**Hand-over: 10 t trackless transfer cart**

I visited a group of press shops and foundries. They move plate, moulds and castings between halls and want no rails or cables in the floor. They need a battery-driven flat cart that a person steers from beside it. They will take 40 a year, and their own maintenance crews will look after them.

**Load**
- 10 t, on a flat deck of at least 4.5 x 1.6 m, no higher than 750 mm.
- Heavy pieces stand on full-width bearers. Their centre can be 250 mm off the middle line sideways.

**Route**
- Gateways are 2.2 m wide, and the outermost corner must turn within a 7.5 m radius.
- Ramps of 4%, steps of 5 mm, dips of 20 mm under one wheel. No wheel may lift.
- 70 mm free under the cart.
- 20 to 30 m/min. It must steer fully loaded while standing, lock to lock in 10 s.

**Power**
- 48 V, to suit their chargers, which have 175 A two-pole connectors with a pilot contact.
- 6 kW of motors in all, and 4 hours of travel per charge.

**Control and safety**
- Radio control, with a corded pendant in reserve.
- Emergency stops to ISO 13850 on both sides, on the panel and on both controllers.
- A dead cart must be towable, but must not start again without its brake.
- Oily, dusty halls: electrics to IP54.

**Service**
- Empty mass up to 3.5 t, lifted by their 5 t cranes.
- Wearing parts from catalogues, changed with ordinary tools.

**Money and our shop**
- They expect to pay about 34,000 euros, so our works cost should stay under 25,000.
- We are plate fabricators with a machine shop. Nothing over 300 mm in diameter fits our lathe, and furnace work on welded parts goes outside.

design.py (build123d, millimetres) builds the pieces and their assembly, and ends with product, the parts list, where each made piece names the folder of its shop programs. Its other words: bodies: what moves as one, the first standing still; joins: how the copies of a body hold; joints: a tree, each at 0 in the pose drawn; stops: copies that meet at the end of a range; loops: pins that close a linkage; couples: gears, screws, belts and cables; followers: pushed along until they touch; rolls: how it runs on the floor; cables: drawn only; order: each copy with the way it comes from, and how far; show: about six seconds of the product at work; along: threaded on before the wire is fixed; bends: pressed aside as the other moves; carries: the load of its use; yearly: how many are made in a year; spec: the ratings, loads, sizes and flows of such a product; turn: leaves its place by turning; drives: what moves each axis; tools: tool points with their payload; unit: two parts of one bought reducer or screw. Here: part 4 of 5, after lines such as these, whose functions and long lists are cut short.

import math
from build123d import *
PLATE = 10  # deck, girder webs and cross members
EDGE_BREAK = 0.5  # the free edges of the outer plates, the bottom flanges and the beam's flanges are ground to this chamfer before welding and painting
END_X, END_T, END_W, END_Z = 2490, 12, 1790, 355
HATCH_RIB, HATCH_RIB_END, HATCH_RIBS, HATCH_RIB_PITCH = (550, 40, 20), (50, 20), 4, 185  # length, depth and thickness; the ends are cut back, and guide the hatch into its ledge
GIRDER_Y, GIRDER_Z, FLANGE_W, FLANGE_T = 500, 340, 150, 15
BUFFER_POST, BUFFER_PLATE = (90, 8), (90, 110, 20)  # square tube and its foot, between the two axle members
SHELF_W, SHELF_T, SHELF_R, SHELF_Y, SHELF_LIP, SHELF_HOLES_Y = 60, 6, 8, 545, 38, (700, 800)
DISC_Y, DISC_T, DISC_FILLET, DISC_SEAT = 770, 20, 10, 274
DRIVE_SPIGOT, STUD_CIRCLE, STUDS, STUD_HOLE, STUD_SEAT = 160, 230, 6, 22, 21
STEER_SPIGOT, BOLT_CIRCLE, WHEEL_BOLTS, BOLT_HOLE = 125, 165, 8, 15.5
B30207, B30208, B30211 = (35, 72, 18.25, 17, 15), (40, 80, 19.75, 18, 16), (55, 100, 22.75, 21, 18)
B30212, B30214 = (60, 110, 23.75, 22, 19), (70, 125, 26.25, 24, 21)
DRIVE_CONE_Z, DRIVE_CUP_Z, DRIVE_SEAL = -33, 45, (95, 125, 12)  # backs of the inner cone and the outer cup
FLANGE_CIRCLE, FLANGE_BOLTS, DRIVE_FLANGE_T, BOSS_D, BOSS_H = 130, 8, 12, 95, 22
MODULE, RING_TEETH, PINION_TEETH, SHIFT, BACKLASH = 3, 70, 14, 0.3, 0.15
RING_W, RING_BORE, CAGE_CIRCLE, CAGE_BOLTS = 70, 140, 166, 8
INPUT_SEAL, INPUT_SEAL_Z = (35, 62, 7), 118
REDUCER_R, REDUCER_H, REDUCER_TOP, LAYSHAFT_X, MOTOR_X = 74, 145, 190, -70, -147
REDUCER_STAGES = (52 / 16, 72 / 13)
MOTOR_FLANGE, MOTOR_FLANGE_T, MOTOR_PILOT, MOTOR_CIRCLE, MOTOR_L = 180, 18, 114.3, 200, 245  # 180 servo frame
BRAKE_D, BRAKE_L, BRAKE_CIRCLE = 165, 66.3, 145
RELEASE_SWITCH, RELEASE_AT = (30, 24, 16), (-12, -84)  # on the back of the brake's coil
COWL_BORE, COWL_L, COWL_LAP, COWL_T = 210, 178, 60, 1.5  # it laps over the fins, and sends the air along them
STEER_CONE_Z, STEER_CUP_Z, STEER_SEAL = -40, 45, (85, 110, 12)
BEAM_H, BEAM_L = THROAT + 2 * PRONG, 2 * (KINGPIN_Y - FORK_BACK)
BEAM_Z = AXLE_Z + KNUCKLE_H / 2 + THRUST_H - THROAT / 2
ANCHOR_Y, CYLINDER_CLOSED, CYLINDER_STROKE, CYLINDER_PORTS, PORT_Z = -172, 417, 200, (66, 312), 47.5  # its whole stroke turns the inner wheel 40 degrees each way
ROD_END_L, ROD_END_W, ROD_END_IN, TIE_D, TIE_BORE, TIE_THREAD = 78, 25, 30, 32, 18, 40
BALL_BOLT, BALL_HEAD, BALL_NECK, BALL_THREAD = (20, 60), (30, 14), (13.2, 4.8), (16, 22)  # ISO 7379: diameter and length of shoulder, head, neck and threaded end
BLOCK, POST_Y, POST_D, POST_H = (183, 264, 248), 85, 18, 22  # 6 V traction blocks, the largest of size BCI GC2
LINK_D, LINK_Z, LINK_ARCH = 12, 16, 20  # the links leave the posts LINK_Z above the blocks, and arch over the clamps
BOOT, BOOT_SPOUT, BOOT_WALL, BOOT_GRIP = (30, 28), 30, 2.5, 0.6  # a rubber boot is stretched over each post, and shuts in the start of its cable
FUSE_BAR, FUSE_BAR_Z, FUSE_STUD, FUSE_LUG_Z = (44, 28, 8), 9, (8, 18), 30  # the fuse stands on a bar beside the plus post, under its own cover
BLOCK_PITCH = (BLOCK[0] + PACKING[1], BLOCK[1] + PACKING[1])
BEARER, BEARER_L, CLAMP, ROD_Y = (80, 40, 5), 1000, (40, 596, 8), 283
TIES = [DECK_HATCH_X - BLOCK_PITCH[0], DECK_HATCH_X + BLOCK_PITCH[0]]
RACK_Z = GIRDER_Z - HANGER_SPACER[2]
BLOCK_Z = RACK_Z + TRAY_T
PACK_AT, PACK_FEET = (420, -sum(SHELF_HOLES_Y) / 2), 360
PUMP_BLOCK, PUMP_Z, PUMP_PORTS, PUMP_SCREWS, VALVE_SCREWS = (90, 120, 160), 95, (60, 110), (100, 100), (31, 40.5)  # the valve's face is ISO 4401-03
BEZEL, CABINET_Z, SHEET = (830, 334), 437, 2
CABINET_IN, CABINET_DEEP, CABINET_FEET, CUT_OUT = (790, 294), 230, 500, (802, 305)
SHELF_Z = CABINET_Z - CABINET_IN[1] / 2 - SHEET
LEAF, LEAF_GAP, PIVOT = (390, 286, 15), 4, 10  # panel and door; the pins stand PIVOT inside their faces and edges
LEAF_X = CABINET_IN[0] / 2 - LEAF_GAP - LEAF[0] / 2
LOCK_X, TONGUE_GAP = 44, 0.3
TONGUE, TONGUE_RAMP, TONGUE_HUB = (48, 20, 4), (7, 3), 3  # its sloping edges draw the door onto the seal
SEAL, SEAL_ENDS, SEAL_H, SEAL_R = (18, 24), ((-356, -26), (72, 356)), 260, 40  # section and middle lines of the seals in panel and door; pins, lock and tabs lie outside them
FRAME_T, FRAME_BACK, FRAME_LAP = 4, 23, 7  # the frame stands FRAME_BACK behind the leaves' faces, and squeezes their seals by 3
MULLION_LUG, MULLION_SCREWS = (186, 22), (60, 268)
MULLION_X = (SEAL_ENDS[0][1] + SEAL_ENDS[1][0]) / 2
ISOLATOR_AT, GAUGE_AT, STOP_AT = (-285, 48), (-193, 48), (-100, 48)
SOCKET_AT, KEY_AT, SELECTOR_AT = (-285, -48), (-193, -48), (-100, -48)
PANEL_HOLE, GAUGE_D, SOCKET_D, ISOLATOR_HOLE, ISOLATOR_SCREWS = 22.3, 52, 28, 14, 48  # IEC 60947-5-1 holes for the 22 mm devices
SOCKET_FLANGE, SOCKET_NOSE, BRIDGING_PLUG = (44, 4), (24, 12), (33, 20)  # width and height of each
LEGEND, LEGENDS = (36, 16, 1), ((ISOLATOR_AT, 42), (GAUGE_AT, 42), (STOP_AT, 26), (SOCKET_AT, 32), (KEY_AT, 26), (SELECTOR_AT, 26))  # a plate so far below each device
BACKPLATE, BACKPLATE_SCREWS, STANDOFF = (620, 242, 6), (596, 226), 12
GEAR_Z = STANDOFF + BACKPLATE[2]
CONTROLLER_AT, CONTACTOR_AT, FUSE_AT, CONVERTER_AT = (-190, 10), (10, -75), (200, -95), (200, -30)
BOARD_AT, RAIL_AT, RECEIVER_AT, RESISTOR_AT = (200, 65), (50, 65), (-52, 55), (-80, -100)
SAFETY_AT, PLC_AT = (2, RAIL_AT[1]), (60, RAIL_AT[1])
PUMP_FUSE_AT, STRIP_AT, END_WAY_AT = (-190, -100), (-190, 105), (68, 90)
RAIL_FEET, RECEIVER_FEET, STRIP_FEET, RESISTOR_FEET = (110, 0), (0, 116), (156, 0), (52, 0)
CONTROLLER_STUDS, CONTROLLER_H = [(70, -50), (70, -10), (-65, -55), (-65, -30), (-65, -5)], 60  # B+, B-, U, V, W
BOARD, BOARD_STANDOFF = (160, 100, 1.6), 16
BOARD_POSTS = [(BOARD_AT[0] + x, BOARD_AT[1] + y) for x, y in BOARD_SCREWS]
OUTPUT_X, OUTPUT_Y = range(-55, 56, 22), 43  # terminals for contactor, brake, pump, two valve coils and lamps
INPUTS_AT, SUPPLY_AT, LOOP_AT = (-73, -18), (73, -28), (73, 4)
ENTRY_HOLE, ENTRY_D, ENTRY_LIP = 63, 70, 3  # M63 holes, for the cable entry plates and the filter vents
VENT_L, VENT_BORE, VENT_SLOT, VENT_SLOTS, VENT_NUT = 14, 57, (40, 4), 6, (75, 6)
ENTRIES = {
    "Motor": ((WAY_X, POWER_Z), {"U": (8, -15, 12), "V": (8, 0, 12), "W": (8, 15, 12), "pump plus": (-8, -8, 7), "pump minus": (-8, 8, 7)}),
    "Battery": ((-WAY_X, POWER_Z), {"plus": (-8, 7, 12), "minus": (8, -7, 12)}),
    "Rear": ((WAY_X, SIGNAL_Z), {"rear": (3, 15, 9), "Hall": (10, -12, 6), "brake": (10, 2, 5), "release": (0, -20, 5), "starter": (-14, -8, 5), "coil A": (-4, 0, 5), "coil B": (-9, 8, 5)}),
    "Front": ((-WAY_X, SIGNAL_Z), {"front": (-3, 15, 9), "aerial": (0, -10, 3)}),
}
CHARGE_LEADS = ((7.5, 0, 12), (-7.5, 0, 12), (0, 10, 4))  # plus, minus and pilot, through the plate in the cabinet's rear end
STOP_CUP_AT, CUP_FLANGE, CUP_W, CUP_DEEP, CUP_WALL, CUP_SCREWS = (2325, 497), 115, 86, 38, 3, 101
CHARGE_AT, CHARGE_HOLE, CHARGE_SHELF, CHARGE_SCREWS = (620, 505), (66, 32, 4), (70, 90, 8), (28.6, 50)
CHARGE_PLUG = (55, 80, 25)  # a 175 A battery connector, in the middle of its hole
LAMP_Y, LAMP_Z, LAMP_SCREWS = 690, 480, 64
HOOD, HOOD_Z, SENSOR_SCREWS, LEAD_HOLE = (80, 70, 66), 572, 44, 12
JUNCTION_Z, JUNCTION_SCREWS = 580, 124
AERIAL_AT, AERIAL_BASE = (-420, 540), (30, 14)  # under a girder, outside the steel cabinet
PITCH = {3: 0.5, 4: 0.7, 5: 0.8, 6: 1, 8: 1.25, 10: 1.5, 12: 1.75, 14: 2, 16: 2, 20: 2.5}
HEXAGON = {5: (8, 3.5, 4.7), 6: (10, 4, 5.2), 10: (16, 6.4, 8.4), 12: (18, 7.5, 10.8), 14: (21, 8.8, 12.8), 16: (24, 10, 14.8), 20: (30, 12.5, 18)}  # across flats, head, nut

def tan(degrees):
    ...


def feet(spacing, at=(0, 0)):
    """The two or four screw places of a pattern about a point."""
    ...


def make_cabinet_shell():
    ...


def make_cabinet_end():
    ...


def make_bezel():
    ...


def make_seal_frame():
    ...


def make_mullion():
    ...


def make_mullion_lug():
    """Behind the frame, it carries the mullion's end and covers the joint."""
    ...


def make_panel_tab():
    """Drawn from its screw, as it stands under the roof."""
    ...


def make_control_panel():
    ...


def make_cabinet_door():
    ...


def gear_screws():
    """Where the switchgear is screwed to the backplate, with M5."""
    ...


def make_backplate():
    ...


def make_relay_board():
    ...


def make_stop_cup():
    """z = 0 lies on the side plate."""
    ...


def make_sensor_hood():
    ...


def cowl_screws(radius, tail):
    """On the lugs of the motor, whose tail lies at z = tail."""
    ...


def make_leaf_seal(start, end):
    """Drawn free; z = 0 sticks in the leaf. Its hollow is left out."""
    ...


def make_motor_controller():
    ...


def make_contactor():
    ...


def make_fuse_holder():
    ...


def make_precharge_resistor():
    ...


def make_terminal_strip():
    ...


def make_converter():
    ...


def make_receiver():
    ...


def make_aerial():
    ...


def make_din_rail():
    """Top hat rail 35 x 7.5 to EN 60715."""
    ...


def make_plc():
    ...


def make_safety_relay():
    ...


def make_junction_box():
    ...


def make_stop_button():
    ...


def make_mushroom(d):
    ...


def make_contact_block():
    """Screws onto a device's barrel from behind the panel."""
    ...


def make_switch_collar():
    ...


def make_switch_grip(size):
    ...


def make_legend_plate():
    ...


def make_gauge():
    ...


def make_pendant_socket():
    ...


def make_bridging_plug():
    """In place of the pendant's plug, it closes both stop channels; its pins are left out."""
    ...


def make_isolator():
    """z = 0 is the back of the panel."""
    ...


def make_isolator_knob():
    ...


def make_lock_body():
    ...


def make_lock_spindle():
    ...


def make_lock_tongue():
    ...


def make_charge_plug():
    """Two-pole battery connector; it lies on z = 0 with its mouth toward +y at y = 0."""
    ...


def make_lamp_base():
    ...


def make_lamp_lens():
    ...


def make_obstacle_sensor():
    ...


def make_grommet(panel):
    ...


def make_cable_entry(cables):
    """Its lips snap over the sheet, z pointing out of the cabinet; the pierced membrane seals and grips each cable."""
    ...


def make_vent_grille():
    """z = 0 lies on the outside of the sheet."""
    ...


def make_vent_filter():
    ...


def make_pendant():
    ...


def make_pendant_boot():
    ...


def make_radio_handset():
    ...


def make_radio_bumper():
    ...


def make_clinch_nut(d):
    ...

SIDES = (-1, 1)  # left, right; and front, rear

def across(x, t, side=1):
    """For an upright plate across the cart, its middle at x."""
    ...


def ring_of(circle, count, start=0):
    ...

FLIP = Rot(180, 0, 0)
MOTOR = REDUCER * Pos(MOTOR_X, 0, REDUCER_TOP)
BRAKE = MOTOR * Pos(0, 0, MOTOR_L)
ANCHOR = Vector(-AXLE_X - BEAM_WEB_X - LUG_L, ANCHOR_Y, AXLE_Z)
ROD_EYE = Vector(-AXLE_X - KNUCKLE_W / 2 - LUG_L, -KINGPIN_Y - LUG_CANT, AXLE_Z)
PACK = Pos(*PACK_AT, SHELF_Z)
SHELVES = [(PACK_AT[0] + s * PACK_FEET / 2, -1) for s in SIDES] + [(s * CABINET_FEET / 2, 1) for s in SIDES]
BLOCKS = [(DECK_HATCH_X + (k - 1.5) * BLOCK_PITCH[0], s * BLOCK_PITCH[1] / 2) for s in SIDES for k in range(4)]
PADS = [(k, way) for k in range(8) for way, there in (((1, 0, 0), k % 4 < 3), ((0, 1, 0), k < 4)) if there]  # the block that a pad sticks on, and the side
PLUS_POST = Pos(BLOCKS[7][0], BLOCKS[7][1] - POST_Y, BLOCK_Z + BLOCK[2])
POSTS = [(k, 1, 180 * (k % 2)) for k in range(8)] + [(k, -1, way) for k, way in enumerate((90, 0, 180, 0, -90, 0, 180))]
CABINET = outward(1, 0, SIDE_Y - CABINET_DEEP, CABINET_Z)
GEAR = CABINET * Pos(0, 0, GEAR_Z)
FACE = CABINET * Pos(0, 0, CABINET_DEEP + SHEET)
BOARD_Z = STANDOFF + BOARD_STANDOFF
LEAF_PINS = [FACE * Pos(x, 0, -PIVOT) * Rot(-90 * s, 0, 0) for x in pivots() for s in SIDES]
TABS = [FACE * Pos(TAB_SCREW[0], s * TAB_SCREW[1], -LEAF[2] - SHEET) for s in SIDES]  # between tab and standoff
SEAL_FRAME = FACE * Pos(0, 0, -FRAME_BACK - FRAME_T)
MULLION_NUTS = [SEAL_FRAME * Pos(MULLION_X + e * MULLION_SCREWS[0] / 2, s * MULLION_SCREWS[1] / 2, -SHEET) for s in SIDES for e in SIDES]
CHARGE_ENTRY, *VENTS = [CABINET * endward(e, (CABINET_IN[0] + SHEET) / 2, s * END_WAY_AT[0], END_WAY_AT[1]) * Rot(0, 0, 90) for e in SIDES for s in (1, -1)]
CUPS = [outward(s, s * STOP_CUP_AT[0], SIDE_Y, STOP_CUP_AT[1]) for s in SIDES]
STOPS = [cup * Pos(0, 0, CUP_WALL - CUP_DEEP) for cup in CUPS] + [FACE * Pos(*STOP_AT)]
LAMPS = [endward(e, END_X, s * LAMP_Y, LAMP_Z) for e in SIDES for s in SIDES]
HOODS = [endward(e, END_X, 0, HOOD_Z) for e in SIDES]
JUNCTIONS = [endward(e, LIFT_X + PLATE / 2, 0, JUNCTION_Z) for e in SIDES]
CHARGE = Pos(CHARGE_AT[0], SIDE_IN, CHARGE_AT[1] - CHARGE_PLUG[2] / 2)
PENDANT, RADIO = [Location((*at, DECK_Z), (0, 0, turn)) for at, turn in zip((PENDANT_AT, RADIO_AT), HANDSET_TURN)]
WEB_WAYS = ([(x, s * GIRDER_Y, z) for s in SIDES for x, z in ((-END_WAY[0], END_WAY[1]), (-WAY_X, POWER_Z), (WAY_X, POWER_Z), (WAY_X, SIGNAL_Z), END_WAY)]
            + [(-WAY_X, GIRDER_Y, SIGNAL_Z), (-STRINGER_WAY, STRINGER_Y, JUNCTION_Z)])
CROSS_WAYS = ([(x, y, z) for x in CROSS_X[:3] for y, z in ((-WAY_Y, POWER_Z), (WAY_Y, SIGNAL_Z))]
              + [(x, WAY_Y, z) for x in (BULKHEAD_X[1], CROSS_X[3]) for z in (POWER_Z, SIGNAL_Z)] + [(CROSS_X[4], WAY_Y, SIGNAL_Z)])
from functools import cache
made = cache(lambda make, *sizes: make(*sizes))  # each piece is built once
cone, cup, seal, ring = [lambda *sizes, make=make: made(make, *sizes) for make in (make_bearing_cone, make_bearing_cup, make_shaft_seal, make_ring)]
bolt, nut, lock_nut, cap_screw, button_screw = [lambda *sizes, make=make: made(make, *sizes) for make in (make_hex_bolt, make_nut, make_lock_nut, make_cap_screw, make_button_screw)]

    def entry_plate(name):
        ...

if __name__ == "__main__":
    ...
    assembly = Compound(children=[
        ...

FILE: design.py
        *[Pos(x, s * ROD_Y, z) * nut(10) for z in (RACK_Z - BEARER[2] - HEXAGON[10][2], RACK_Z) for x in TIES for s in SIDES],  # Battery nut
        *[Pos(x, s * ROD_Y, BLOCK_Z + BLOCK[2] + CLAMP[2]) * lock_nut(10) for x in TIES for s in SIDES],  # Clamp nut
        CHARGE * make_charge_plug(),  # Charge connector-1
        *[CHARGE * Pos(*at, -CHARGE_SHELF[2]) * FLIP * cap_screw(6, 45) for at in feet((CHARGE_SCREWS[0], 0), (0, -CHARGE_SCREWS[1]))],  # Charge screw
        *[CHARGE * Pos(*at, CHARGE_PLUG[2]) * lock_nut(6) for at in feet((CHARGE_SCREWS[0], 0), (0, -CHARGE_SCREWS[1]))],  # Charge nut

        # cabinet
        CABINET * make_cabinet_shell(),  # Cabinet shell-1
        *[CABINET * across(e * (CABINET_IN[0] + SHEET) / 2, SHEET) * made(make_cabinet_end) for e in SIDES],  # Cabinet end
        CABINET * Pos(0, 0, CABINET_DEEP) * make_bezel(),  # Bezel-1
        SEAL_FRAME * make_seal_frame(),  # Seal frame-1
        *[tab * FLIP * ring(5, 7.1, 10) for tab in TABS],  # Tab standoff
        *[SEAL_FRAME * Pos(MULLION_X, s * MULLION_SCREWS[1] / 2, -SHEET) * made(make_mullion_lug) for s in SIDES],  # Mullion lug
        *[place * FLIP * made(make_clinch_nut, 5) for place in MULLION_NUTS],  # Mullion nut
        SEAL_FRAME * Pos(MULLION_X, 0) * make_mullion(),  # Mullion-1
        *[place * Pos(0, 0, SHEET + FRAME_T) * button_screw(5, 10) for place in MULLION_NUTS],  # Mullion screw
        *[Pos(x, y, SHELF_Z + SHEET) * made(make_clinch_nut, 6) for x, _ in SHELVES[2:] for y in SHELF_HOLES_Y],  # Clinch nut
        *[CABINET * Pos(*at) * ring(5, 7.1, STANDOFF) for at in feet(BACKPLATE_SCREWS)],  # Plate standoff
        CABINET * Pos(0, 0, STANDOFF) * make_backplate(),  # Backplate-1
        *[GEAR * Pos(*at) * cap_screw(5, 16) for at in feet(BACKPLATE_SCREWS)],  # Plate screw
        GEAR * Pos(*CONTROLLER_AT) * make_motor_controller(),  # Motor controller-1
        GEAR * Pos(*CONTACTOR_AT) * make_contactor(),  # Main contactor-1
        GEAR * Pos(*RESISTOR_AT) * make_precharge_resistor(),  # Precharge resistor-1
        GEAR * Pos(*FUSE_AT) * make_fuse_holder(),  # Main fuse-1
        GEAR * Pos(*PUMP_FUSE_AT) * make_fuse_holder(),  # Pump fuse-1
        GEAR * Pos(*STRIP_AT) * make_terminal_strip(),  # Terminal strip-1
        GEAR * Pos(*CONVERTER_AT) * make_converter(),  # Converter-1
        GEAR * Pos(*RECEIVER_AT) * make_receiver(),  # Radio receiver-1
        GEAR * Pos(*RAIL_AT) * make_din_rail(),  # DIN rail-1
        GEAR * Pos(*PLC_AT) * make_plc(),  # PLC-1
        GEAR * Pos(*SAFETY_AT) * make_safety_relay(),  # Safety relay-1
        *[GEAR * Pos(*at, 1 if at in feet(RAIL_FEET, RAIL_AT) else 3) * cap_screw(5, 10) for at in gear_screws()],  # Gear screw
        *[CABINET * Pos(*at, STANDOFF) * ring(3, 4.2, BOARD_STANDOFF) for at in BOARD_POSTS],  # Board standoff
        CABINET * Pos(*BOARD_AT, BOARD_Z) * make_relay_board(),  # Relay board-1
        *[CABINET * Pos(*at, BOARD_Z + BOARD[2]) * cap_screw(3, 8) for at in BOARD_POSTS],  # Board screw
        FACE * Pos(-LEAF_X, 0) * Rot(0, 180, 0) * make_control_panel(),  # Control panel-1
        *[tab * Pos(0, 0, SHEET * (s < 0)) * Rot(90 - 90 * s, 0, 0) * made(make_panel_tab) for tab, s in zip(TABS, SIDES)],  # Panel tab
        *[tab * Pos(0, 0, SHEET) * button_screw(5, 10) for tab in TABS],  # Panel screw
        FACE * Pos(LEAF_X, 0) * Rot(0, 180, 0) * make_cabinet_door(),  # Cabinet door-1
        FACE * Pos(0, 0, -SHEET) * make_leaf_seal(*SEAL_ENDS[0]),  # Panel seal-1
        FACE * Pos(0, 0, -SHEET) * make_leaf_seal(*SEAL_ENDS[1]),  # Door seal-1
        *[pin * Pos(0, 0, CABINET_IN[1] / 2 + SHEET) * bolt(5, 12) for pin in LEAF_PINS],  # Leaf pin
        *[pin * Pos(0, 0, CABINET_IN[1] / 2) * FLIP * made(make_clinch_nut, 5) for pin in LEAF_PINS],  # Pin nut
        *[pin * Pos(0, 0, LEAF[1] / 2 + lift) * ring(5.3, 10, 1) for pins, lift in ((LEAF_PINS, 0), (LEAF_PINS[::2], 1)) for pin in pins],  # Leaf washer
        FACE * Pos(LOCK_X, 0) * make_lock_body(),  # Lock body-1
        FACE * Pos(LOCK_X, 0) * make_lock_spindle(),  # Lock spindle-1
        FACE * Pos(LOCK_X, 0, -SHEET - 6) * nut(22, 6, 27),  # Lock nut-1
        FACE * Pos(LOCK_X, 0, -LEAF[2] - TONGUE_GAP) * make_lock_tongue(),  # Lock tongue-1
        FACE * Pos(LOCK_X, 0, -LEAF[2] - TONGUE_GAP - TONGUE_HUB) * FLIP * Rot(0, 0, 15) * bolt(6, 12),  # Tongue screw-1
        FACE * Pos(*ISOLATOR_AT, -SHEET) * make_isolator(),  # Isolator-1
        FACE * Pos(*ISOLATOR_AT, 18) * make_isolator_knob(),  # Isolator knob-1
        *[FACE * Pos(*at) * button_screw(5, 12) for at in feet((ISOLATOR_SCREWS, 0), ISOLATOR_AT)],  # Isolator screw
        FACE * Pos(*GAUGE_AT) * make_gauge(),  # Battery gauge-1
        FACE * Pos(*GAUGE_AT, -SHEET - 8) * ring(GAUGE_D, GAUGE_D + 10, 8),  # Gauge nut-1
        FACE * Pos(*SOCKET_AT) * make_pendant_socket(),  # Pendant socket-1
        FACE * Pos(*SOCKET_AT, SOCKET_FLANGE[1]) * make_bridging_plug(),  # Bridging plug-1
        FACE * Pos(*SOCKET_AT, -SHEET - 6) * nut(SOCKET_D, 6, 34),  # Socket nut-1
        FACE * Pos(*KEY_AT) * make_switch_collar(),  # Key switch-1
        FACE * Pos(*KEY_AT, 9) * make_switch_grip((3, 20, 30)),  # Switch key-1
        FACE * Pos(*SELECTOR_AT) * make_switch_collar(),  # Selector-1
        FACE * Pos(*SELECTOR_AT, 9) * make_switch_grip((7, 22, 18)),  # Selector grip-1
        *[FACE * Pos(x, y - below) * made(make_legend_plate) for (x, y), below in LEGENDS],  # Legend plate
        *[place * made(make_stop_button) for place in STOPS],  # Stop button
        *[place * Pos(0, 0, 20) * made(make_mushroom, 40) for place in STOPS],  # Stop mushroom
        *[place * made(make_contact_block) for place in [cup * Pos(0, 0, -CUP_DEEP) for cup in CUPS] + [FACE * Pos(*at, -SHEET) for at in (STOP_AT, KEY_AT, SELECTOR_AT)]],  # Contact block
        entry_plate("Motor"),  # Motor entry-1
        entry_plate("Battery"),  # Battery entry-1
        entry_plate("Rear"),  # Rear entry-1
        entry_plate("Front"),  # Front entry-1
        CHARGE_ENTRY * make_cable_entry(CHARGE_LEADS),  # Charge entry-1
        *[vent * Pos(0, 0, SHEET / 2) * made(make_vent_grille) for vent in VENTS],  # Vent grille
        *[vent * Pos(0, 0, SHEET / 2) * made(make_vent_filter) for vent in VENTS],  # Vent filter
        *[vent * FLIP * Pos(0, 0, SHEET / 2) * ring(ENTRY_HOLE, *VENT_NUT) for vent in VENTS],  # Vent nut

        # fittings
        *[Location(at, (-90, 0, 0)) * made(make_grommet, PLATE) for at in WEB_WAYS],  # Grommet
        *[Location(at, (0, 90, 0)) * made(make_grommet, PLATE) for at in CROSS_WAYS],  # Grommet
        *[place * made(make_stop_cup) for place in CUPS],  # Stop cup
        *[place * Pos(*at, CUP_WALL + 1) * button_screw(4, 12) for place in CUPS for at in feet((CUP_SCREWS, CUP_SCREWS))],  # Cup screw
        *[lamp * made(make_lamp_base) for lamp in LAMPS],  # Lamp base
        *[lamp * Pos(0, 0, 10) * made(make_lamp_lens) for lamp in LAMPS],  # Lamp lens
        *[lamp * Pos(*at, -END_T) * FLIP * cap_screw(6, 20) for lamp in LAMPS for at in feet((0, LAMP_SCREWS))],  # Lamp screw
        *[hood * made(make_sensor_hood) for hood in HOODS],  # Sensor hood
        *[hood * Pos(0, 0, CUP_WALL) * made(make_obstacle_sensor) for hood in HOODS],  # Obstacle sensor
        *[hood * Pos(*at, -END_T) * FLIP * cap_screw(6, 25) for hood in HOODS for at in feet((SENSOR_SCREWS, 0))],  # Sensor screw
        *[box * made(make_junction_box) for box in JUNCTIONS],  # Junction box
        *[box * Pos(*at, 3) * cap_screw(5, 10) for box in JUNCTIONS for at in feet((JUNCTION_SCREWS, 0))],  # Box screw
        Pos(*AERIAL_AT, GIRDER_Z) * FLIP * make_aerial(),  # Aerial-1
        PENDANT * make_pendant(),  # Pendant-1
        PENDANT * make_pendant_boot(),  # Pendant cord-1
        RADIO * make_radio_handset(),  # Radio handset-1
        RADIO * make_radio_bumper(),  # Radio bumper-1
    ])


# ---- The product ----

def made_of(material, finish, *names):
    return {name: {"folder": name.lower().replace(" ", "_"), "material": material, "finish": finish} for name in names}


def unit(name, *parts):
    """A bought unit; each part is its name, material, finish, grams and threads."""
    return {part: {"bought": name, "material": material, "finish": finish, "grams": grams, **({"threads": threads} if threads else {})} for part, material, finish, grams, *threads in parts}


def bearing(name, number, size, cup_grams, cone_grams):
    return unit(f"taper roller bearing {number}, {size[0]} x {size[1]} x {size[2]}",
                (f"{name} cup", "bearing steel 100Cr6", "ground steel", cup_grams), (f"{name} cone", "bearing steel 100Cr6", "ground steel", cone_grams))


def lip_seal(name, size, grams):
    return unit("rotary shaft seal {} x {} x {}, type A, nbr".format(*size), (name, "rubber NBR", "black rubber", grams))


def cable_entry(name, cables):
    return unit(f"membrane cable entry grommet for an M63 hole, IP65, for cables of {cables} mm", (name, "rubber EPDM", "black rubber", 30))


def thread(male, d, low, high, at=(0, 0), pitch=None):
    return {"male": male, "d": d, "pitch": pitch or PITCH[d], "from": [*at, low], "to": [*at, high]}


def copies(name, *numbers):
    return [f"{name}-{n}" for n in numbers]


def batch(name, count, k=1):
    """The k-th set of count copies."""
    return copies(name, *range((k - 1) * count + 1, k * count + 1))


def each(k, *names):
    return [f"{name}-{k}" for name in names]


def joined(how, one, *others):
    return [[one, other, how] for other in others]


def put(names, way, travel=150):
    return {"put": [names] if isinstance(names, str) else names, "from": list(way), "travel": travel}


def group(name, first, *steps):
    return {"group": name, "steps": [{"put": [first] if isinstance(first, str) else first}, *steps]}


def hinge(name, on, at, axis, **more):
    return {"name": name, "type": "hinge", "on": on, "moves": name, "at": list(at), "axis": list(axis), **more}


def laid(d, finish, *corners, last=("frame", 0)):
    """A cable along straight runs, bent to 3.5 diameters at the corners; its last points may ride on another body."""
    points = [Vector(p) for p in corners]
    ways = [(b - a).normalized() for a, b in zip(points, points[1:])]
    through = [(points[0], ways[0])]
    for corner, come, go in zip(points[1:], ways, ways[1:]):
        back = 3.5 * d * tan(come.get_angle(go) / 2)
        through += [(corner - come * back, come), (corner + go * back, go)]
    through.append((points[-1], ways[-1]))
    return {"d": d, "finish": finish, "through": [[last[0] if k >= len(through) - last[1] else "frame", list(p), list(way)] for k, (p, way) in enumerate(through)]}


def inside(*points):
    """Points of the cabinet, as the cart has them."""
    return [(CABINET * Pos(*p)).position for p in points]


def spot(place, *point):
    return (place * Pos(*point)).position


X, Y, Z, MX, MY, MZ = (1, 0, 0), (0, 1, 0), (0, 0, 1), (-1, 0, 0), (0, -1, 0), (0, 0, -1)
HANDS = {1: ("left", MY, Y), 2: ("right", Y, MY)}  # name, outward, inward
YELLOW, BLACK, RED, BLUE, GREY = "#f2b911 paint", "black paint", "#b4181a paint", "#2f74c9 paint", "#d3d6cf paint"
S355, S235, DC01, ALLOY, CASE_STEEL = "structural steel S355", "mild steel S235", "steel DC01", "alloy steel 42CrMo4", "case-hardening steel 16MnCr5"
RATIO = RING_TEETH / PINION_TEETH * REDUCER_STAGES[0] * REDUCER_STAGES[1]
RATED_KG = 10000
MEMBERS = [*batch("Axle member", 2), *batch("Cross member", 3)]
ROCK = math.degrees(math.acos(BEAM_H / 2 / math.hypot(GIRDER_Y + FLANGE_W / 2, GIRDER_Z - BEAM_Z)) - math.atan2(GIRDER_Y + FLANGE_W / 2, GIRDER_Z - BEAM_Z))  # until a fork meets a girder
BEZEL_EDGE = (PIVOT + LEAF_GAP, PIVOT - EDGE_BREAK)  # from the door's pins
DOOR_OPEN = math.degrees(math.atan2(*BEZEL_EDGE) + math.acos(PIVOT / math.hypot(*BEZEL_EDGE)))  # until it meets the bezel
STROKE = [CYLINDER_CLOSED + out - (ROD_EYE - ANCHOR).length for out in (0, CYLINDER_STROKE)]

# Cable ways. In the cabinet u runs along the backplate, v up and w toward the doors.
PLUS, MINUS, PHASE, LOOM, HOSE = "red rubber", "black rubber", "orange rubber", "grey rubber", "black rubber"
HOSE_END, POST_Z = (0, -31, 20), BLOCK_Z + BLOCK[2] + LINK_Z
INNER_POST, OUTER_POST = BLOCK_PITCH[1] / 2 - POST_Y, BLOCK_PITCH[1] / 2 + POST_Y
BLOCK_X = [x for x, _ in BLOCKS[:4]]
ROOF_V, FLOOR_V, HINGE_U = 138, -128, -378
LUG_W, FUSE_W, CONTACTOR_W, ISOLATOR_W = GEAR_Z + CONTROLLER_H + 12, GEAR_Z + 42, GEAR_Z + 102, CABINET_DEEP - 91  # where the lugs lie on the studs
TERMINAL_W, STRIP_W, PLC_W, SOCKET_W, BLOCK_W = BOARD_Z + 6, GEAR_Z + 30, GEAR_Z + 40, GEAR_Z + CONTROLLER_H + 16, CABINET_DEEP - 45
B_PLUS, B_MINUS, *PHASES = [Vector(*at, LUG_W) + CONTROLLER_AT for at in CONTROLLER_STUDS]
FUSE_OUT, FUSE_IN, PUMP_OUT, PUMP_IN = [Vector(*at, FUSE_W) for fuse in (FUSE_AT, PUMP_FUSE_AT) for at in feet((70, 0), fuse)]
CONTACTOR_OUT, CONTACTOR_IN = [Vector(*at, CONTACTOR_W) for at in feet((40, 0), CONTACTOR_AT)]
ISOLATOR_OUT, ISOLATOR_IN = [Vector(*at, ISOLATOR_W) for at in feet((40, 0), ISOLATOR_AT)]
OUTPUTS = [Vector(BOARD_AT[0] + x, BOARD_AT[1] + OUTPUT_Y + 4, TERMINAL_W) for x in OUTPUT_X]
INPUTS, SUPPLY, LOOP = [Vector(x + math.copysign(4, x), y, TERMINAL_W) + BOARD_AT for x, y in (INPUTS_AT, SUPPLY_AT, LOOP_AT)]
RESISTOR_OUT, RESISTOR_IN = [Vector(*at, GEAR_Z + 16) for at in feet((24, 0), RESISTOR_AT)]
STOP_OUT = Vector(STOP_AT[0] + 8, STOP_AT[1] - 12, BLOCK_W)
FUSE_LUG = spot(PLUS_POST, FUSE_BAR[0] + FUSE_STUD[0] / 2, 0, FUSE_LUG_Z)
MOTOR_BOX, BRAKE_LEAD, STARTER = spot(MOTOR, -128, -12, 90), spot(BRAKE, -BRAKE_D / 2, 0, 27), spot(PACK, -150, 25, PUMP_Z + 75)
RELEASE_LEAD = [spot(BRAKE, *p) for p in ((-175, 0, 18), (-88, 0, 18), (-88, -40, 18), (-46, -86, 18), (-46, -86, 74), (RELEASE_AT[0] - RELEASE_SWITCH[0] / 2, -86, 74))]  # in by the cowl's slot, and round the brake


def moved(point, u=None, v=None, w=None):
    return Vector(*[old if new is None else new for old, new in zip(Vector(point), (u, v, w))])


def link(start, end, y):
    """From the post of one block to that of the next: straight through their boots, and arched between them."""
    post, straight = POST_D / 2, 1.5 * BOOT_SPOUT
    return laid(LINK_D, MINUS, *[(x, y, POST_Z + rise) for x, rise in ((start + post, 0), (start + straight, 0), ((start + end) / 2, LINK_ARCH), (end - straight, 0), (end - post, 0))])

def behind(name, y, x=None):
    """A point of the cart in line with a cable's hole in its entry plate, or level with it at another x."""
    at, (dx, dz, _) = next((at, cables[name]) for at, cables in ENTRIES.values() if name in cables)
    return moved((at[0] + dx, y, at[1] + dz), u=x)


def entry(name, w):
    """A point of the cabinet in line with that hole."""
    hole = behind(name, 0)
    return Vector(-hole.X, hole.Z - CABINET_Z, w)


def output(k, name):
    """From the k-th output of the relay board along the cabinet's roof to the rear entry plate."""
    w = TERMINAL_W + 7 * k
    return inside(OUTPUTS[k], moved(OUTPUTS[k], v=ROOF_V, w=w), moved(entry(name, w), v=ROOF_V), entry(name, w))


def bridge(d, start, end, w):
    """A cable from one terminal to another, across the cabinet at the depth w."""
    return laid(d, LOOM, *inside(start, moved(start, w=w), moved(end, w=w), end))


def from_panel(d, start, end, w):
    """A loom from the panel, up beside its hinge, where it twists as the panel opens, and back under the roof."""
    return laid(d, LOOM, *inside(start, moved(start, w=w), moved(start, u=HINGE_U, w=w), (HINGE_U, ROOF_V, w), moved(end, v=ROOF_V, w=w), moved(end, w=w - 30), end))


def on_strip(k):
    return STRIP_AT[0] + 10 * k, STRIP_AT[1], STRIP_W


def on_plc(k, row):
    return PLC_AT[0] + 12 * k, PLC_AT[1] + 35 * row, PLC_W


def on_safety(k, row):
    return SAFETY_AT[0] + 7 * k, SAFETY_AT[1] + math.copysign(18, row) + 13 * row, GEAR_Z + 90


def on_socket(k):
    return CONTROLLER_AT[0] + 22 * k, CONTROLLER_AT[1] + 45, SOCKET_W


product = {
    "name": "Trackless electric transfer cart, 10 t",
    "yearly": 40,
    "pieces": {
        **made_of(S355, YELLOW, "Deck", "Deck hatch", "Hatch rib", "Lifting doubler", "Top flange", "Girder web", "Bottom flange", "Axle member", "Cross member", "Stringer", "Bulkhead", "Outrigger", "End member", "Towing eye"),
        **made_of(S235, YELLOW, "Hatch side", "Cabinet side", "End plate", "Side hatch", "Hatch hook", "Deck ledge", "Side ledge", "Shelf bracket", "Battery bearer", "Hanger spacer", "Battery tray", "Charge shelf"),
        **made_of(S355, BLACK, "Lifting rib", "Lifting gusset", "Drive seat", "Steering seat", "Buffer post", "Buffer plate", "Axle tube", "Axle saddle", "Axle pad"),
        **made_of(S355, BLACK, "Beam flange", "Beam web", "Axle fork", "Pivot sleeve", "Buffer seat", "Tie arm", "Cylinder lug", "Tie rod"),
        **made_of(S235, BLACK, "Battery clamp", "Pin cap"),
        **made_of("cast steel", BLACK, "Case half"),
        **made_of("cast steel", RED, "Drive wheel", "Steered wheel"),
        **made_of("ductile iron", BLACK, "Drive hub", "Steered hub"),
        **made_of("ductile iron", "cast iron", "Cage half"),
        **made_of(CASE_STEEL, "steel", "Ring gear", "Pinion shaft", "Cross pin", "Kingpin"),
        **made_of(ALLOY, "blackened steel", "Half shaft"),
        **made_of(ALLOY, "steel", "Drive spacer", "Steered spacer"),
        **made_of(ALLOY, BLACK, "Knuckle", "Pivot bracket"),
        **made_of(ALLOY, BLUE, "Drive flange"),
        **made_of(S355, BLUE, "Flange cap", "Hub cap"),
        **made_of(DC01, GREY, "Cabinet shell", "Cabinet end", "Bezel", "Mullion lug", "Control panel", "Panel tab", "Cabinet door"),
        **made_of(S235, GREY, "Seal frame", "Mullion"),
        **made_of("aluminium 5052-H32", "aluminium", "Backplate"),
        **made_of("PA12", "#2f74c9 plastic", "Stop cup", "Sensor hood"),
        **made_of("FR4", "green plastic", "Relay board"),
        # screws are class 8.8, the flange and cage bolts 10.9, socket screws 12.9; those without a lock nut go in with thread locker
        **{name: {"bought": size} for name, size in {
            "Axle bolt": "ISO4017 M20x45", "Bracket bolt": "ISO4017 M20x55", "Washer": "ISO7089 M20", "Case bolt": "ISO4017 M12x45", "Case nut": "ISO7040 M12", "Case dowel": "ISO2338 10x30",
            "Cage bolt": "ISO4017 M12x110", "Cage nut": "ISO4032 M12", "Reducer screw": "ISO4762 M10x160", "Motor screw": "ISO4762 M12x35", "Brake screw": "ISO4762 M8x80", "Cowl screw": "ISO4762 M5x10",
            "Cap screw": "ISO4017 M6x12", "Stop bolt": "ISO4017 M16x45", "Stop nut": "ISO4035 M16", "Tie rod nut": "ISO4035 M20x1.5", "Ball washer": "ISO7089 M16", "Ball nut": "ISO4032 M16",
            "Pump screw": "ISO4762 M8x25", "Valve screw": "ISO4762 M5x50", "Shelf bolt": "ISO4017 M6x16", "Battery rod": "ROD M10x300", "Battery nut": "ISO4032 M10", "Clamp nut": "ISO7040 M10",
            "Charge screw": "ISO4762 M6x45", "Charge nut": "ISO7040 M6", "Clinch nut": "CLINCH M6", "Pin nut": "CLINCH M5", "Leaf washer": "NYLON M5", "Plate standoff": "STANDOFF M5x12",
            "Plate screw": "ISO4762 M5x16", "Gear screw": "ISO4762 M5x10", "Board standoff": "STANDOFF M3x16", "Board screw": "ISO4762 M3x8", "Leaf pin": "ISO4017 M5x12", "Tongue screw": "ISO4017 M6x12",
            "Isolator screw": "ISO7380 M5x12", "Cup screw": "ISO7380 M4x12", "Lamp screw": "ISO4762 M6x20", "Sensor screw": "ISO4762 M6x25", "Box screw": "ISO4762 M5x10",
            "Hanger bolt": "ISO4017 M12x90", "Hanger nut": "ISO7040 M12", "Seat screw": "ISO10642 M6x25", "Panel screw": "ISO7380 M5x10", "Tab standoff": "STANDOFF M5x10",
            "Mullion screw": "ISO7380 M5x10", "Mullion nut": "CLINCH M5"}.items()},
        "Deck screw": {"bought": "ISO10642 M10x20", "finish": YELLOW},
        "Hatch plug": {"bought": "ISO4026 M12x10", "finish": YELLOW},
        "Hatch screw": {"bought": "ISO7380 M8x16", "finish": YELLOW},
        "Flange bolt": {"bought": "ISO4017 M10x30", "finish": "blackened steel"},
        "Wheel bolt": {"bought": "ISO4017 M14x35", "finish": RED},
        **bearing("Pinion bearing", 30207, B30207, 110, 220),
        **bearing("Small hub bearing", 30208, B30208, 140, 280),
        **bearing("Cage bearing", 30211, B30211, 230, 470),
        **bearing("Hub bearing", 30212, B30212, 290, 590),
        **bearing("Large hub bearing", 30214, B30214, 420, 830),
        **unit("shim ring 80 x 100 x 1, steel, DIN 988", ("Cage shim", "steel", "steel", 22)),
        **unit("shim ring 56 x 72 x 1, steel, DIN 988", ("Pinion shim", "steel", "steel", 12)),
        **unit("shim rings 60.3 x 69, 0.1 to 0.5 thick, steel, 0.9 in all", ("Drive shim", "steel", "steel", 6)),
        **unit("shim rings 40.3 x 49, 0.1 to 0.5 thick, steel, 0.9 in all", ("Steered shim", "steel", "steel", 4)),
        # 3 l of gear oil, filled through the breather's hole, reach the hubs through the tubes; plugs and drive flanges are sealed with liquid gasket, and the grooves of the case's split are filled with neutral-curing (alkoxy) silicone for gear oil
        **lip_seal("Input seal", INPUT_SEAL, 25),
        **lip_seal("Drive hub seal", DRIVE_SEAL, 130),
        **lip_seal("Steered hub seal", STEER_SEAL, 85),
        **unit("sealing end cover 62 x 8, nbr", ("End cover", "rubber NBR", "black rubber", 30)),
        **unit("self-locking bearing nut M60x2", ("Tube nut", "steel", "blackened steel", 220, thread(False, 60, 0, 14, pitch=2))),
        **unit("self-locking bearing nut M35x1.5", ("Spindle nut", "steel", "blackened steel", 100, thread(False, 35, 0, 12, pitch=1.5))),
        **unit("screw plug DIN908 M16x1.5, steel, hexagon socket 8", ("Drain plug", "steel", "zinc steel", 22, thread(True, 16, 0, -12, pitch=1.5))),
        **unit("breather plug M16x1.5", ("Breather", "brass", "brass", 55, thread(True, 16, 0, -12, pitch=1.5))),
        **unit("hardened spindle washer 60 x 80 x 3", ("Tube washer", "steel C45", "blackened steel", 52)),
        **unit("hardened spindle washer 35 x 54 x 4", ("Spindle washer", "steel C45", "blackened steel", 42)),
        **unit("bevel planetary gear set for a differential, 16 and 10 teeth, hardened, splined JIS D 2001 40 x 30 x 1.25", ("Side gear", CASE_STEEL, "blackened steel", 600), ("Spider gear", CASE_STEEL, "blackened steel", 250)),
        **unit("two-stage helical reducer 18:1, 1100 N m, hollow shaft splined JIS D 2001 35 x 26 x 1.25, for a 180 frame motor",
               ("Reducer case", "cast iron", BLUE, 34000, *[thread(False, 12, REDUCER_TOP, REDUCER_TOP - MOTOR_FLANGE_T, (MOTOR_X + p.position.X, p.position.Y)) for p in ring_of(MOTOR_CIRCLE, 4, 45)]),
               ("Reducer output", CASE_STEEL, "steel", 4200), ("Reducer layshaft", CASE_STEEL, "steel", 4150), ("Reducer input", CASE_STEEL, "steel", 780)),
        **unit("brushless DC motor 48 V 4.5 kW, 1500 rpm, 29 N m, 180 frame, with Hall sensors",
               ("Motor stator", "aluminium and steel", BLACK, 24000, *[thread(False, 8, MOTOR_L, MOTOR_L - 18, (p.position.X, p.position.Y)) for p in ring_of(BRAKE_CIRCLE, 3)],
                *[{"male": False, "d": 5, "pitch": PITCH[5], "from": list(p.position), "to": list(spot(p, 0, 0, -12))} for p in cowl_screws(COWL_BORE / 2, MOTOR_L)]),
               ("Motor rotor", "steel", "steel", 13000)),
        **unit("motor fan 188, bore 30", ("Motor fan", "PA6-GF30", "dark blue plastic", 140)),
        **unit("fan cowl for a 180 frame motor", ("Fan cowl", "steel", BLACK, 1650)),
        **unit("spring-applied motor brake, 50 N m, coil 24 V 50 W, keyed hub 30, latching hand release with a release switch of two positive-break contacts",
               ("Brake coil", "steel", "zinc steel", 3736), ("Brake plate", "steel", "steel", 1486), ("Brake disc", "steel", "blackened steel", 578), ("Brake lever", "steel", "zinc steel", 340),
               ("Release switch", "PA6-GF30", "black plastic", 20), ("Switch plunger", "steel", "steel", 3)),
        **unit("polyurethane buffer 100 x 80, 90 Shore A, 3 kN/mm, on a steel disc with an M16 stud",
               ("Axle buffer", "polyurethane rubber", "black rubber", 750), ("Buffer stud", "steel", "zinc steel", 340, thread(True, 16, BUFFER_PLATE[2], 0))),
        # the rim is TYRE_GRIP larger than the band's bore; the band is drawn as stretched
        **unit("press-on polyurethane tyre 406 x 150 x 336, cast to order, 95 Shore A, 45 kN", ("Tyre band", "steel", "steel", 8900), ("Tyre", "polyurethane", "#c3cba4 plastic", 5800)),
        **unit("knurled wheel stud M20x1.5", ("Wheel stud", "steel", RED, 210, thread(True, 20, DISC_T + 26, 2, pitch=1.5))),
        **unit("flanged wheel nut M20x1.5", ("Wheel nut", "steel", RED, 100, thread(False, 20, 0, 22, pitch=1.5))),
        **unit("wrapped bronze bush 45 x 50 x 40 with grease pockets", ("Pin bush", "phosphor bronze", "bronze", 125)),
        **unit("bronze thrust washer 46 x 74 x 1.5", ("Thrust washer", "phosphor bronze", "bronze", 35)),
        **unit("thrust ball bearing 45 x 73 x 20 with dust cover", ("Thrust race", "bearing steel 100Cr6", "ground steel", 180), ("Thrust cover", "bearing steel 100Cr6", "ground steel", 140)),
        **unit("coiled spring pin ISO 8748 10 x 70", ("Lock pin", "spring steel", "blackened steel", 28)),
        **unit("hardened dowel pin 20 m6 x 40, steel, ISO 8734", ("Bracket dowel", "bearing steel 100Cr6", "ground steel", 98)),
        **unit("straight cone grease nipple M8x1", ("Grease nipple", "steel", "zinc steel", 4.4, thread(True, 8, -5.5, 0, pitch=1))),
        **unit("rod end bearing, bore 20, stud M20x1.5",
               ("Rod end", "steel", "zinc steel", 280, {"male": True, "d": 20, "pitch": 1.5, "from": [0, ROD_END_L, 0], "to": [0, ROD_END_L - 47, 0]}), ("Rod end ball", "bearing steel 100Cr6", "chrome", 90)),
        **unit("shoulder screw 20 x 60, M16, ISO 7379, 12.9", ("Ball bolt", "alloy steel 12.9", "blackened steel", 248, thread(True, BALL_THREAD[0], -BALL_NECK[1], -BALL_THREAD[1]))),
        **unit("hardened and ground spacer ring 20 x 28 x 3", ("Ball spacer", "bearing steel 100Cr6", "ground steel", 7)),
        **unit("hydraulic cylinder 63/35 x 200, eye ends for 30 mm pins, ports on top, 180 bar",
               ("Cylinder barrel", "steel", BLACK, 6176, *[thread(False, 16.7, PORT_Z, PORT_Z - 12, (x, 0), 1.337) for x in CYLINDER_PORTS]), ("Cylinder rod", "steel", "chrome", 4186)),
        **unit("hardened clevis pin 30 x 72 with a circlip groove", ("Clevis pin", "steel", "zinc steel", 460)),
        **unit("shaft circlip DIN 471 30 x 1.5, groove 28.6 x 1.6", ("Circlip", "spring steel", "blackened steel", 3.3)),
        **unit("shaft circlip DIN 471 40 x 1.75, groove 37.5 x 1.85", ("Shaft clip", "spring steel", "blackened steel", 6)),
        **unit("swivel elbow G3/8 with hose end", ("Hose elbow", "steel", "zinc steel", 110, thread(True, 16.7, 0, -10, pitch=1.337))),
        **unit("hydraulic power pack 5.5 l/min with 5 l tank, relief 120 bar, pilot check valves and hand pump 6 cm3",
               ("Power pack", "aluminium and steel", "dark grey paint", 15000, *[thread(False, 6, 0, 10, at) for at in feet((PACK_FEET, SHELF_HOLES_Y[1] - SHELF_HOLES_Y[0]))],
                *[thread(False, 5, PUMP_BLOCK[2], PUMP_BLOCK[2] - 13, at) for at in feet(VALVE_SCREWS)],
                *[{"male": False, "d": 8, "pitch": 1.25, "from": [-PUMP_BLOCK[0] / 2, *at], "to": [18 - PUMP_BLOCK[0] / 2, *at]} for at in feet(PUMP_SCREWS, (0, PUMP_Z))],
                *[{"male": False, "d": 16.7, "pitch": 1.337, "from": [0, PUMP_BLOCK[1] / 2, z], "to": [0, PUMP_BLOCK[1] / 2 - 12, z]} for z in PUMP_PORTS])),
        **unit("DC pump motor 48 V 1.5 kW with start contactor", ("Pump motor", "steel", BLACK, 9000)),
        **unit("4/3 solenoid valve NG6, open centre, coils 24 V 30 W, latching hand pins", ("Steering valve", "steel", BLUE, 2000)),
        **unit("sealed lead-acid traction battery 6 V 250 Ah, GC2", ("Battery", "lead and PP", "dark green plastic", 33000)),
        **unit("battery post fuse 58 V 250 A with clamp and insulating cover", ("Battery fuse", "copper and PA6", "red plastic", 150), ("Fuse cover", "rubber EPDM", "red rubber", 28)),
        **unit("insulating battery terminal boot for a 35 mm2 cable", ("Terminal boot", "rubber EPDM", "black rubber", 16)),
        **unit("self-adhesive foam strip 40 x 6, 700 long", ("Side packing", "foam", "black foam", 18)),
        **unit("self-adhesive foam strip 40 x 6, 500 long", ("End packing", "foam", "black foam", 13)),
        **unit("self-adhesive foam strip 40 x 6, 150 long", ("Block pad", "foam", "black foam", 4)),
        **unit("self-adhesive hollow door seal, D section 18 x 24, EPDM, 1110 long, ends bonded", ("Panel seal", "rubber EPDM", "black rubber", 110)),
        **unit("self-adhesive hollow door seal, D section 18 x 24, EPDM, 1020 long, ends bonded", ("Door seal", "rubber EPDM", "black rubber", 100)),
        **unit("battery connector 175 A with pilot contact", ("Charge connector", "PC", "dark grey plastic", 150)),
        **unit("brushless motor controller 48 V 250 A", ("Motor controller", "aluminium", "dark grey paint", 2800)),
        **unit("DC contactor 48 V 300 A, coil 24 V, with mirror contact", ("Main contactor", "PA6-GF30 V0", "black plastic", 800)),
        **unit("precharge resistor 100 ohm 50 W in an aluminium housing", ("Precharge resistor", "aluminium", "aluminium", 35)),
        **unit("safety relay 24 V, two channels, monitored start, two contacts of 6 A and a signal contact", ("Safety relay", "PA6 V0", "yellow plastic", 190)),
        **unit("fuse holder with 200 A strip fuse", ("Main fuse", "PA6-GF30 V0", "dark red plastic", 200)),
        **unit("fuse holder with 60 A strip fuse", ("Pump fuse", "PA6-GF30 V0", "dark red plastic", 190)),
        **unit("terminal strip, 13 poles, 4 mm2", ("Terminal strip", "PA6 V0", "grey plastic", 120)),
        **unit("fused DC converter 48 V to 24 V 10 A", ("Converter", "aluminium", "aluminium", 600)),
        **unit("radio receiver 24 V, 8 channels, mode input and two-channel stop relay", ("Radio receiver", "ABS", "orange plastic", 350)),
        **unit("aerial 433 MHz with magnet base", ("Aerial", "ABS and steel", "black plastic", 45)),
        **unit("top hat rail 35 x 7.5, 126 long", ("DIN rail", "steel", "zinc steel", 45)),
        **unit("PLC 24 V, 14 inputs, 10 outputs", ("PLC", "PC-ABS V0", "light grey plastic", 400)),
        **unit("quarter-turn cabinet lock with long escutcheon",
               ("Lock body", "zinc", "chrome", 130, thread(True, 22, -1, 2 - LEAF[2], pitch=1.5)), ("Lock spindle", "zinc", "chrome", 35, thread(False, 6, -LEAF[2] - 3, -LEAF[2] + 11.8))),
        **unit("panel nut M22x1.5", ("Lock nut", "steel", "zinc steel", 12, thread(False, 22, 0, 6, pitch=1.5))),
        **unit("lock tongue 48 with lead-in", ("Lock tongue", "steel", "zinc steel", 28)),
        **unit("battery isolator 48 V 250 A, push to break", ("Isolator", "PA6-GF30 V0", "black plastic", 550, *[thread(False, 5, 0, -13, at) for at in feet((ISOLATOR_SCREWS, 0))])),
        **unit("isolator knob 60", ("Isolator knob", "PA6", "red plastic", 40)),
        **unit("battery gauge 48 V, 52 mm", ("Battery gauge", "ABS", "black plastic", 90, thread(True, GAUGE_D, -1, -20, pitch=1.5))),
        **unit("ring nut M52x1.5", ("Gauge nut", "PA6", "black plastic", 8, thread(False, GAUGE_D, 0, 8, pitch=1.5))),
        **unit("pendant socket, 12 poles, IP65",
               ("Pendant socket", "PA6", "black plastic", 35, thread(True, SOCKET_D, -1, -16, pitch=1.5), thread(True, SOCKET_NOSE[0], SOCKET_FLANGE[1] + SOCKET_NOSE[1], SOCKET_FLANGE[1], pitch=1.5))),
        **unit("bridging plug, 12 poles, IP65, with two links", ("Bridging plug", "PA6", "black plastic", 20, thread(False, SOCKET_NOSE[0], 0, SOCKET_NOSE[1] + 1, pitch=1.5))),
        **unit("panel nut M28x1.5", ("Socket nut", "PA6", "black plastic", 4, thread(False, SOCKET_D, 0, 6, pitch=1.5))),
        **unit("key switch head 22 mm, off, on and spring-return start", ("Key switch", "zinc", "chrome", 30, thread(True, 22, -1, -16, pitch=1.5)), ("Switch key", "PA6 and brass", "black plastic", 6)),
        **unit("selector head 22 mm, radio or pendant", ("Selector", "zinc", "chrome", 30, thread(True, 22, -1, -16, pitch=1.5)), ("Selector grip", "PA6", "black plastic", 4)),
        **unit("self-adhesive legend plate 36 x 16", ("Legend plate", "aluminium", "aluminium", 1.5)),
        **unit("emergency stop head 22 mm, twist release", ("Stop button", "PA6", "black plastic", 14, thread(True, 22, -1, -16, pitch=1.5)), ("Stop mushroom", "PA6", "red plastic", 14)),
        **unit("contact block, three poles, 24 V 10 A, with fixing collar", ("Contact block", "PA6", "grey plastic", 21, thread(False, 22, 0, -16, pitch=1.5))),
        **unit("rubber grommet for a 60 hole in 10 mm plate", ("Grommet", "rubber EPDM", "black rubber", 22)),
        **cable_entry("Motor entry", "3 x 12 and 2 x 7"),
        **cable_entry("Battery entry", "2 x 12"),
        **cable_entry("Rear entry", "7 x 5 to 9"),
        **cable_entry("Front entry", "2 x 3 to 9"),
        **cable_entry("Charge entry", "2 x 12 and 1 x 4"),
        **unit("filter vent M63x1.5 with its mat, IP54", ("Vent grille", "ABS", "light grey plastic", 17, thread(True, ENTRY_HOLE, -1, -VENT_L, pitch=1.5)), ("Vent filter", "foam", "black foam", 1)),
        **unit("ring nut M63x1.5", ("Vent nut", "PA6", "light grey plastic", 11, thread(False, ENTRY_HOLE, 0, VENT_NUT[1], pitch=1.5))),
        **unit("red LED warning lamp with buzzer 24 V 3 W, M6 brass inserts", ("Lamp base", "ABS", "light grey plastic", 90, *[thread(False, 6, 0, 10, at) for at in feet((0, LAMP_SCREWS))]), ("Lamp lens", "PC", "red plastic", 60)),
        **unit("infrared obstacle sensor 24 V, 3 m, M6 brass inserts", ("Obstacle sensor", "ABS", "black plastic", 180, *[thread(False, 6, 0, 14, at) for at in feet((SENSOR_SCREWS, 0))])),
        **unit("junction box with terminal strip and glands", ("Junction box", "PC", "light grey plastic", 220)),
        **unit("corded pendant, 6 buttons and two-channel stop", ("Pendant", "ABS", "#f0561e plastic", 450), ("Pendant cord", "PVC", "black plastic", 500)),
        **unit("radio handset, 8 buttons and stop", ("Radio handset", "PA6-GF30", "#f0702e plastic", 170), ("Radio bumper", "TPE", "black plastic", 130)),
    },
    "bodies": {
        "frame": ["Deck-1"],
        "differential": ["Ring gear-1", "Cross pin-1", *batch("Cage half", 2), *batch("Spider gear", 2), *batch("Cage bolt", CAGE_BOLTS), *batch("Cage nut", CAGE_BOLTS), *batch("Cage bearing cone", 2)],
        "pinion": ["Pinion shaft-1", "Reducer output-1", *batch("Pinion bearing cone", 2)],
        "layshaft": ["Reducer layshaft-1"],
        "motor": ["Motor rotor-1", "Reducer input-1", "Brake disc-1", "Motor fan-1"],
        "brake lever": ["Brake lever-1"],
        "plunger": ["Switch plunger-1"],
        **{f"{hand} drive wheel": [*each(k, "Drive hub", "Drive wheel", "Tyre", "Tyre band", "Half shaft", "Drive flange", "Shaft clip", "Flange cap", "Side gear", "Large hub bearing cup", "Hub bearing cup", "Drive hub seal"),
                                   *batch("Flange bolt", FLANGE_BOLTS, k), *batch("Wheel stud", STUDS, k), *batch("Wheel nut", STUDS, k)] for k, (hand, *_) in HANDS.items()},
        "steering beam": [*[n for name in ("Beam flange", "Beam web", "Axle fork", "Cylinder lug", "Thrust cover", "Thrust washer", "Stop bolt", "Stop nut", "Buffer seat", "Pin cap") for n in batch(name, 2)],
                          "Pivot sleeve-1", "Kingpin-3", "Lock pin-3", "Clevis pin-1", "Circlip-1", *batch("Pin bush", 4), *batch("Cap screw", 4), *batch("Seat screw", 4), *copies("Grease nipple", 1, 2, 5, 6)],
        **{f"{hand} knuckle": [*each(k, "Knuckle", "Kingpin", "Lock pin", "Thrust race", "Rod end ball", "Ball bolt", "Ball washer", "Ball nut", "Steered spacer", "Steered shim", "Small hub bearing cone", "Spindle washer", "Spindle nut"),
                               f"Hub bearing cone-{k + 2}", *batch("Tie arm", 2, k), *batch("Ball spacer", 2, k), *(["Cylinder lug-3", "Cylinder lug-4", "Clevis pin-2", "Circlip-2"] if k == 1 else [])] for k, (hand, *_) in HANDS.items()},
        **{f"{hand} steered wheel": [*each(k, "Steered hub", "Steered wheel", "Hub cap", "Small hub bearing cup", "Steered hub seal"), *each(k + 2, "Tyre", "Tyre band", "Hub bearing cup"),
                                     *batch("Wheel bolt", WHEEL_BOLTS, k)] for k, (hand, *_) in HANDS.items()},
        "tie rod": ["Tie rod-1", *batch("Rod end", 2), *batch("Tie rod nut", 2)],
        "cylinder": ["Cylinder barrel-1", *batch("Hose elbow", 2)],
        "piston": ["Cylinder rod-1"],
        "door": ["Cabinet door-1", "Door seal-1", "Lock body-1", "Lock nut-1"],
        "lock": each(1, "Lock spindle", "Lock tongue", "Tongue screw"),
    },
    "joins": [
        # MAG welds: fillets, stitched under the deck; 8 mm legs round the axle tubes; tie arms and lugs are welded right through
        # the cross member over the drive axle is welded to both bottom flanges with 8 mm legs on each side, so that the seats can't twist them
        # the knuckles are welded at 250 C and go hot into the furnace: 3 hours at 580 C temper the zone beside the welds under 350 HV; a magnetic particle test follows
        *joined("weld", "Deck-1", "Deck ledge-1", "Hatch side-1", "Cabinet side-1", *batch("Top flange", 2), *MEMBERS, *batch("Bulkhead", 2), *batch("Outrigger", 4),
                *batch("End member", 2), *batch("End plate", 2), *batch("Lifting rib", 4), *batch("Lifting gusset", 4), *batch("Buffer post", 2), *batch("Stringer", 2)),
        *[j for k, side in ((1, "Hatch side-1"), (2, "Cabinet side-1")) for j in (
            *joined("weld", f"Girder web-{k}", *each(k, "Top flange", "Bottom flange"), *MEMBERS, *batch("Bulkhead", 2), *batch("Outrigger", 2, k), *batch("End member", 2), *batch("End plate", 2)),
            *joined("weld", f"Bottom flange-{k}", f"Drive seat-{k}", "Cross member-3", *batch("Shelf bracket", 2, k)),
            *joined("weld", f"Buffer post-{k}", f"Buffer plate-{k}", *batch("Axle member", 2)),
            *joined("weld", f"Stringer-{k}", "End member-1", "Cross member-1", "Steering seat-1", *batch("Axle member", 2)),
            *joined("weld", side, *batch("End plate", 2), *MEMBERS, *batch("Outrigger", 2, k), *batch("Lifting rib", 2, k), *batch("Lifting doubler", 2, k), *batch("Shelf bracket", 2, k)))],
        *[j for k in range(1, 5) for j in joined("weld", f"Lifting gusset-{k}", f"Lifting rib-{k}", f"End member-{2 - k % 2}")],
        *joined("weld", "Steering seat-1", *batch("Axle member", 2)),
        ["Battery tray-1", "Battery bearer-1", "weld"],
        *joined("weld", "Deck ledge-1", *batch("Top flange", 2)),
        *joined("weld", "Deck hatch-1", *batch("Hatch rib", HATCH_RIBS)),
        *joined("weld", "Side hatch-1", *batch("Hatch hook", 2)),
        ["Hatch side-1", "Side ledge-1", "weld"],
        ["Cabinet side-1", "Charge shelf-1", "weld"],
        *[j for k in HANDS for j in joined("weld", f"End plate-{k}", *batch("Towing eye", 2, k))],
        *[j for k in HANDS for j in (
            *joined("weld", f"Axle tube-{k}", f"Case half-{k}", *batch("Axle saddle", 2, k)),
            *joined("weld", f"Axle pad-{k}", *batch("Axle saddle", 2, k)),
            *joined("weld", f"Beam web-{k}", "Pivot sleeve-1", *batch("Beam flange", 2)),
            *joined("weld", f"Axle fork-{k}", *batch("Beam flange", 2), *batch("Beam web", 2)),
            *joined("weld", f"Knuckle-{k}", *batch("Tie arm", 2, k)),
            *joined("press", f"Case half-{k}", *each(k, "Cage bearing cup", "Pinion bearing cup"), ("End cover-1", "Input seal-1")[k - 1]),
            *joined("press", f"Cage half-{k}", f"Cage bearing cone-{k}"),
            *joined("press", "Pinion shaft-1", f"Pinion bearing cone-{k}"),
            *joined("press", f"Drive flange-{k}", f"Flange cap-{k}"),
            *joined("press", f"Drive hub-{k}", *each(k, "Large hub bearing cup", "Hub bearing cup", "Drive hub seal"), *batch("Wheel stud", STUDS, k)),
            *joined("press", f"Steered hub-{k}", *each(k, "Small hub bearing cup", "Steered hub seal", "Hub cap"), f"Hub bearing cup-{k + 2}"),
            *joined("press", f"Drive wheel-{k}", f"Tyre band-{k}"),
            *joined("press", f"Steered wheel-{k}", f"Tyre band-{k + 2}"),
            *joined("press", f"Axle fork-{k}", *batch("Pin bush", 2, k)),
            *joined("press", f"Pivot bracket-{k}", f"Pin bush-{7 - k}", *batch("Bracket dowel", 2, k)),
            *joined("press", f"Lock pin-{k}", *each(k, "Knuckle", "Kingpin")),
            *joined("snap", f"Shaft clip-{k}", f"Half shaft-{k}"),
            *joined("snap", f"Circlip-{k}", f"Clevis pin-{k}"))],
        *joined("weld", "Beam web-1", *batch("Cylinder lug", 2)),
        *joined("weld", "Knuckle-1", *batch("Cylinder lug", 2, 2)),
        *joined("press", "Lock pin-3", "Pivot sleeve-1", "Kingpin-3"),
        *joined("press", "Case half-1", *batch("Case dowel", 2)),
        ["Motor rotor-1", "Motor fan-1", "press"],
        # the cabinet is TIG welded, tight all round
        *joined("weld", "Cabinet shell-1", "Bezel-1", "Seal frame-1", *batch("Cabinet end", 2)),
        *joined("weld", "Seal frame-1", *batch("Cabinet end", 2), *batch("Mullion lug", 2)),
        *joined("weld", "Bezel-1", *batch("Cabinet end", 2)),
        *joined("weld", "Control panel-1", *batch("Panel tab", 2)),
        *[j for k in HANDS for j in joined("press", f"Mullion lug-{k}", *batch("Mullion nut", 2, k))],
        *joined("press", "Mullion-1", *batch("Tab standoff", 2)),
        *joined("snap", "Cabinet shell-1", *[f"{name} entry-1" for name in ENTRIES]),
        ["Cabinet end-1", "Charge entry-1", "snap"],
        *joined("glue", "Control panel-1", "Panel seal-1", *batch("Legend plate", len(LEGENDS))),
        ["Cabinet door-1", "Door seal-1", "glue"],
        *joined("press", "Cabinet shell-1", *batch("Clinch nut", 4), *batch("Pin nut", 4), *batch("Plate standoff", 4)),
        *joined("press", "Backplate-1", *batch("Board standoff", len(BOARD_POSTS))),
        *joined("glue", "Battery tray-1", *batch("Side packing", 2), *batch("End packing", 2)),
        *[[f"Battery-{k + 1}", f"Block pad-{n}", "glue"] for n, (k, _) in enumerate(PADS, 1)],
        ["Battery-8", "Battery fuse-1", "clamp"],
        *[[f"Battery-{k + 1}", f"Terminal boot-{n}", "press"] for n, (k, *_) in enumerate(POSTS, 1)],
        ["Isolator-1", "Isolator knob-1", "press"],
        *joined("snap", "DIN rail-1", "PLC-1", "Safety relay-1"),
        ["Bottom flange-2", "Aerial-1", "magnet"],
        *joined("rests", "Deck-1", "Pendant-1", "Radio bumper-1"),
    ],
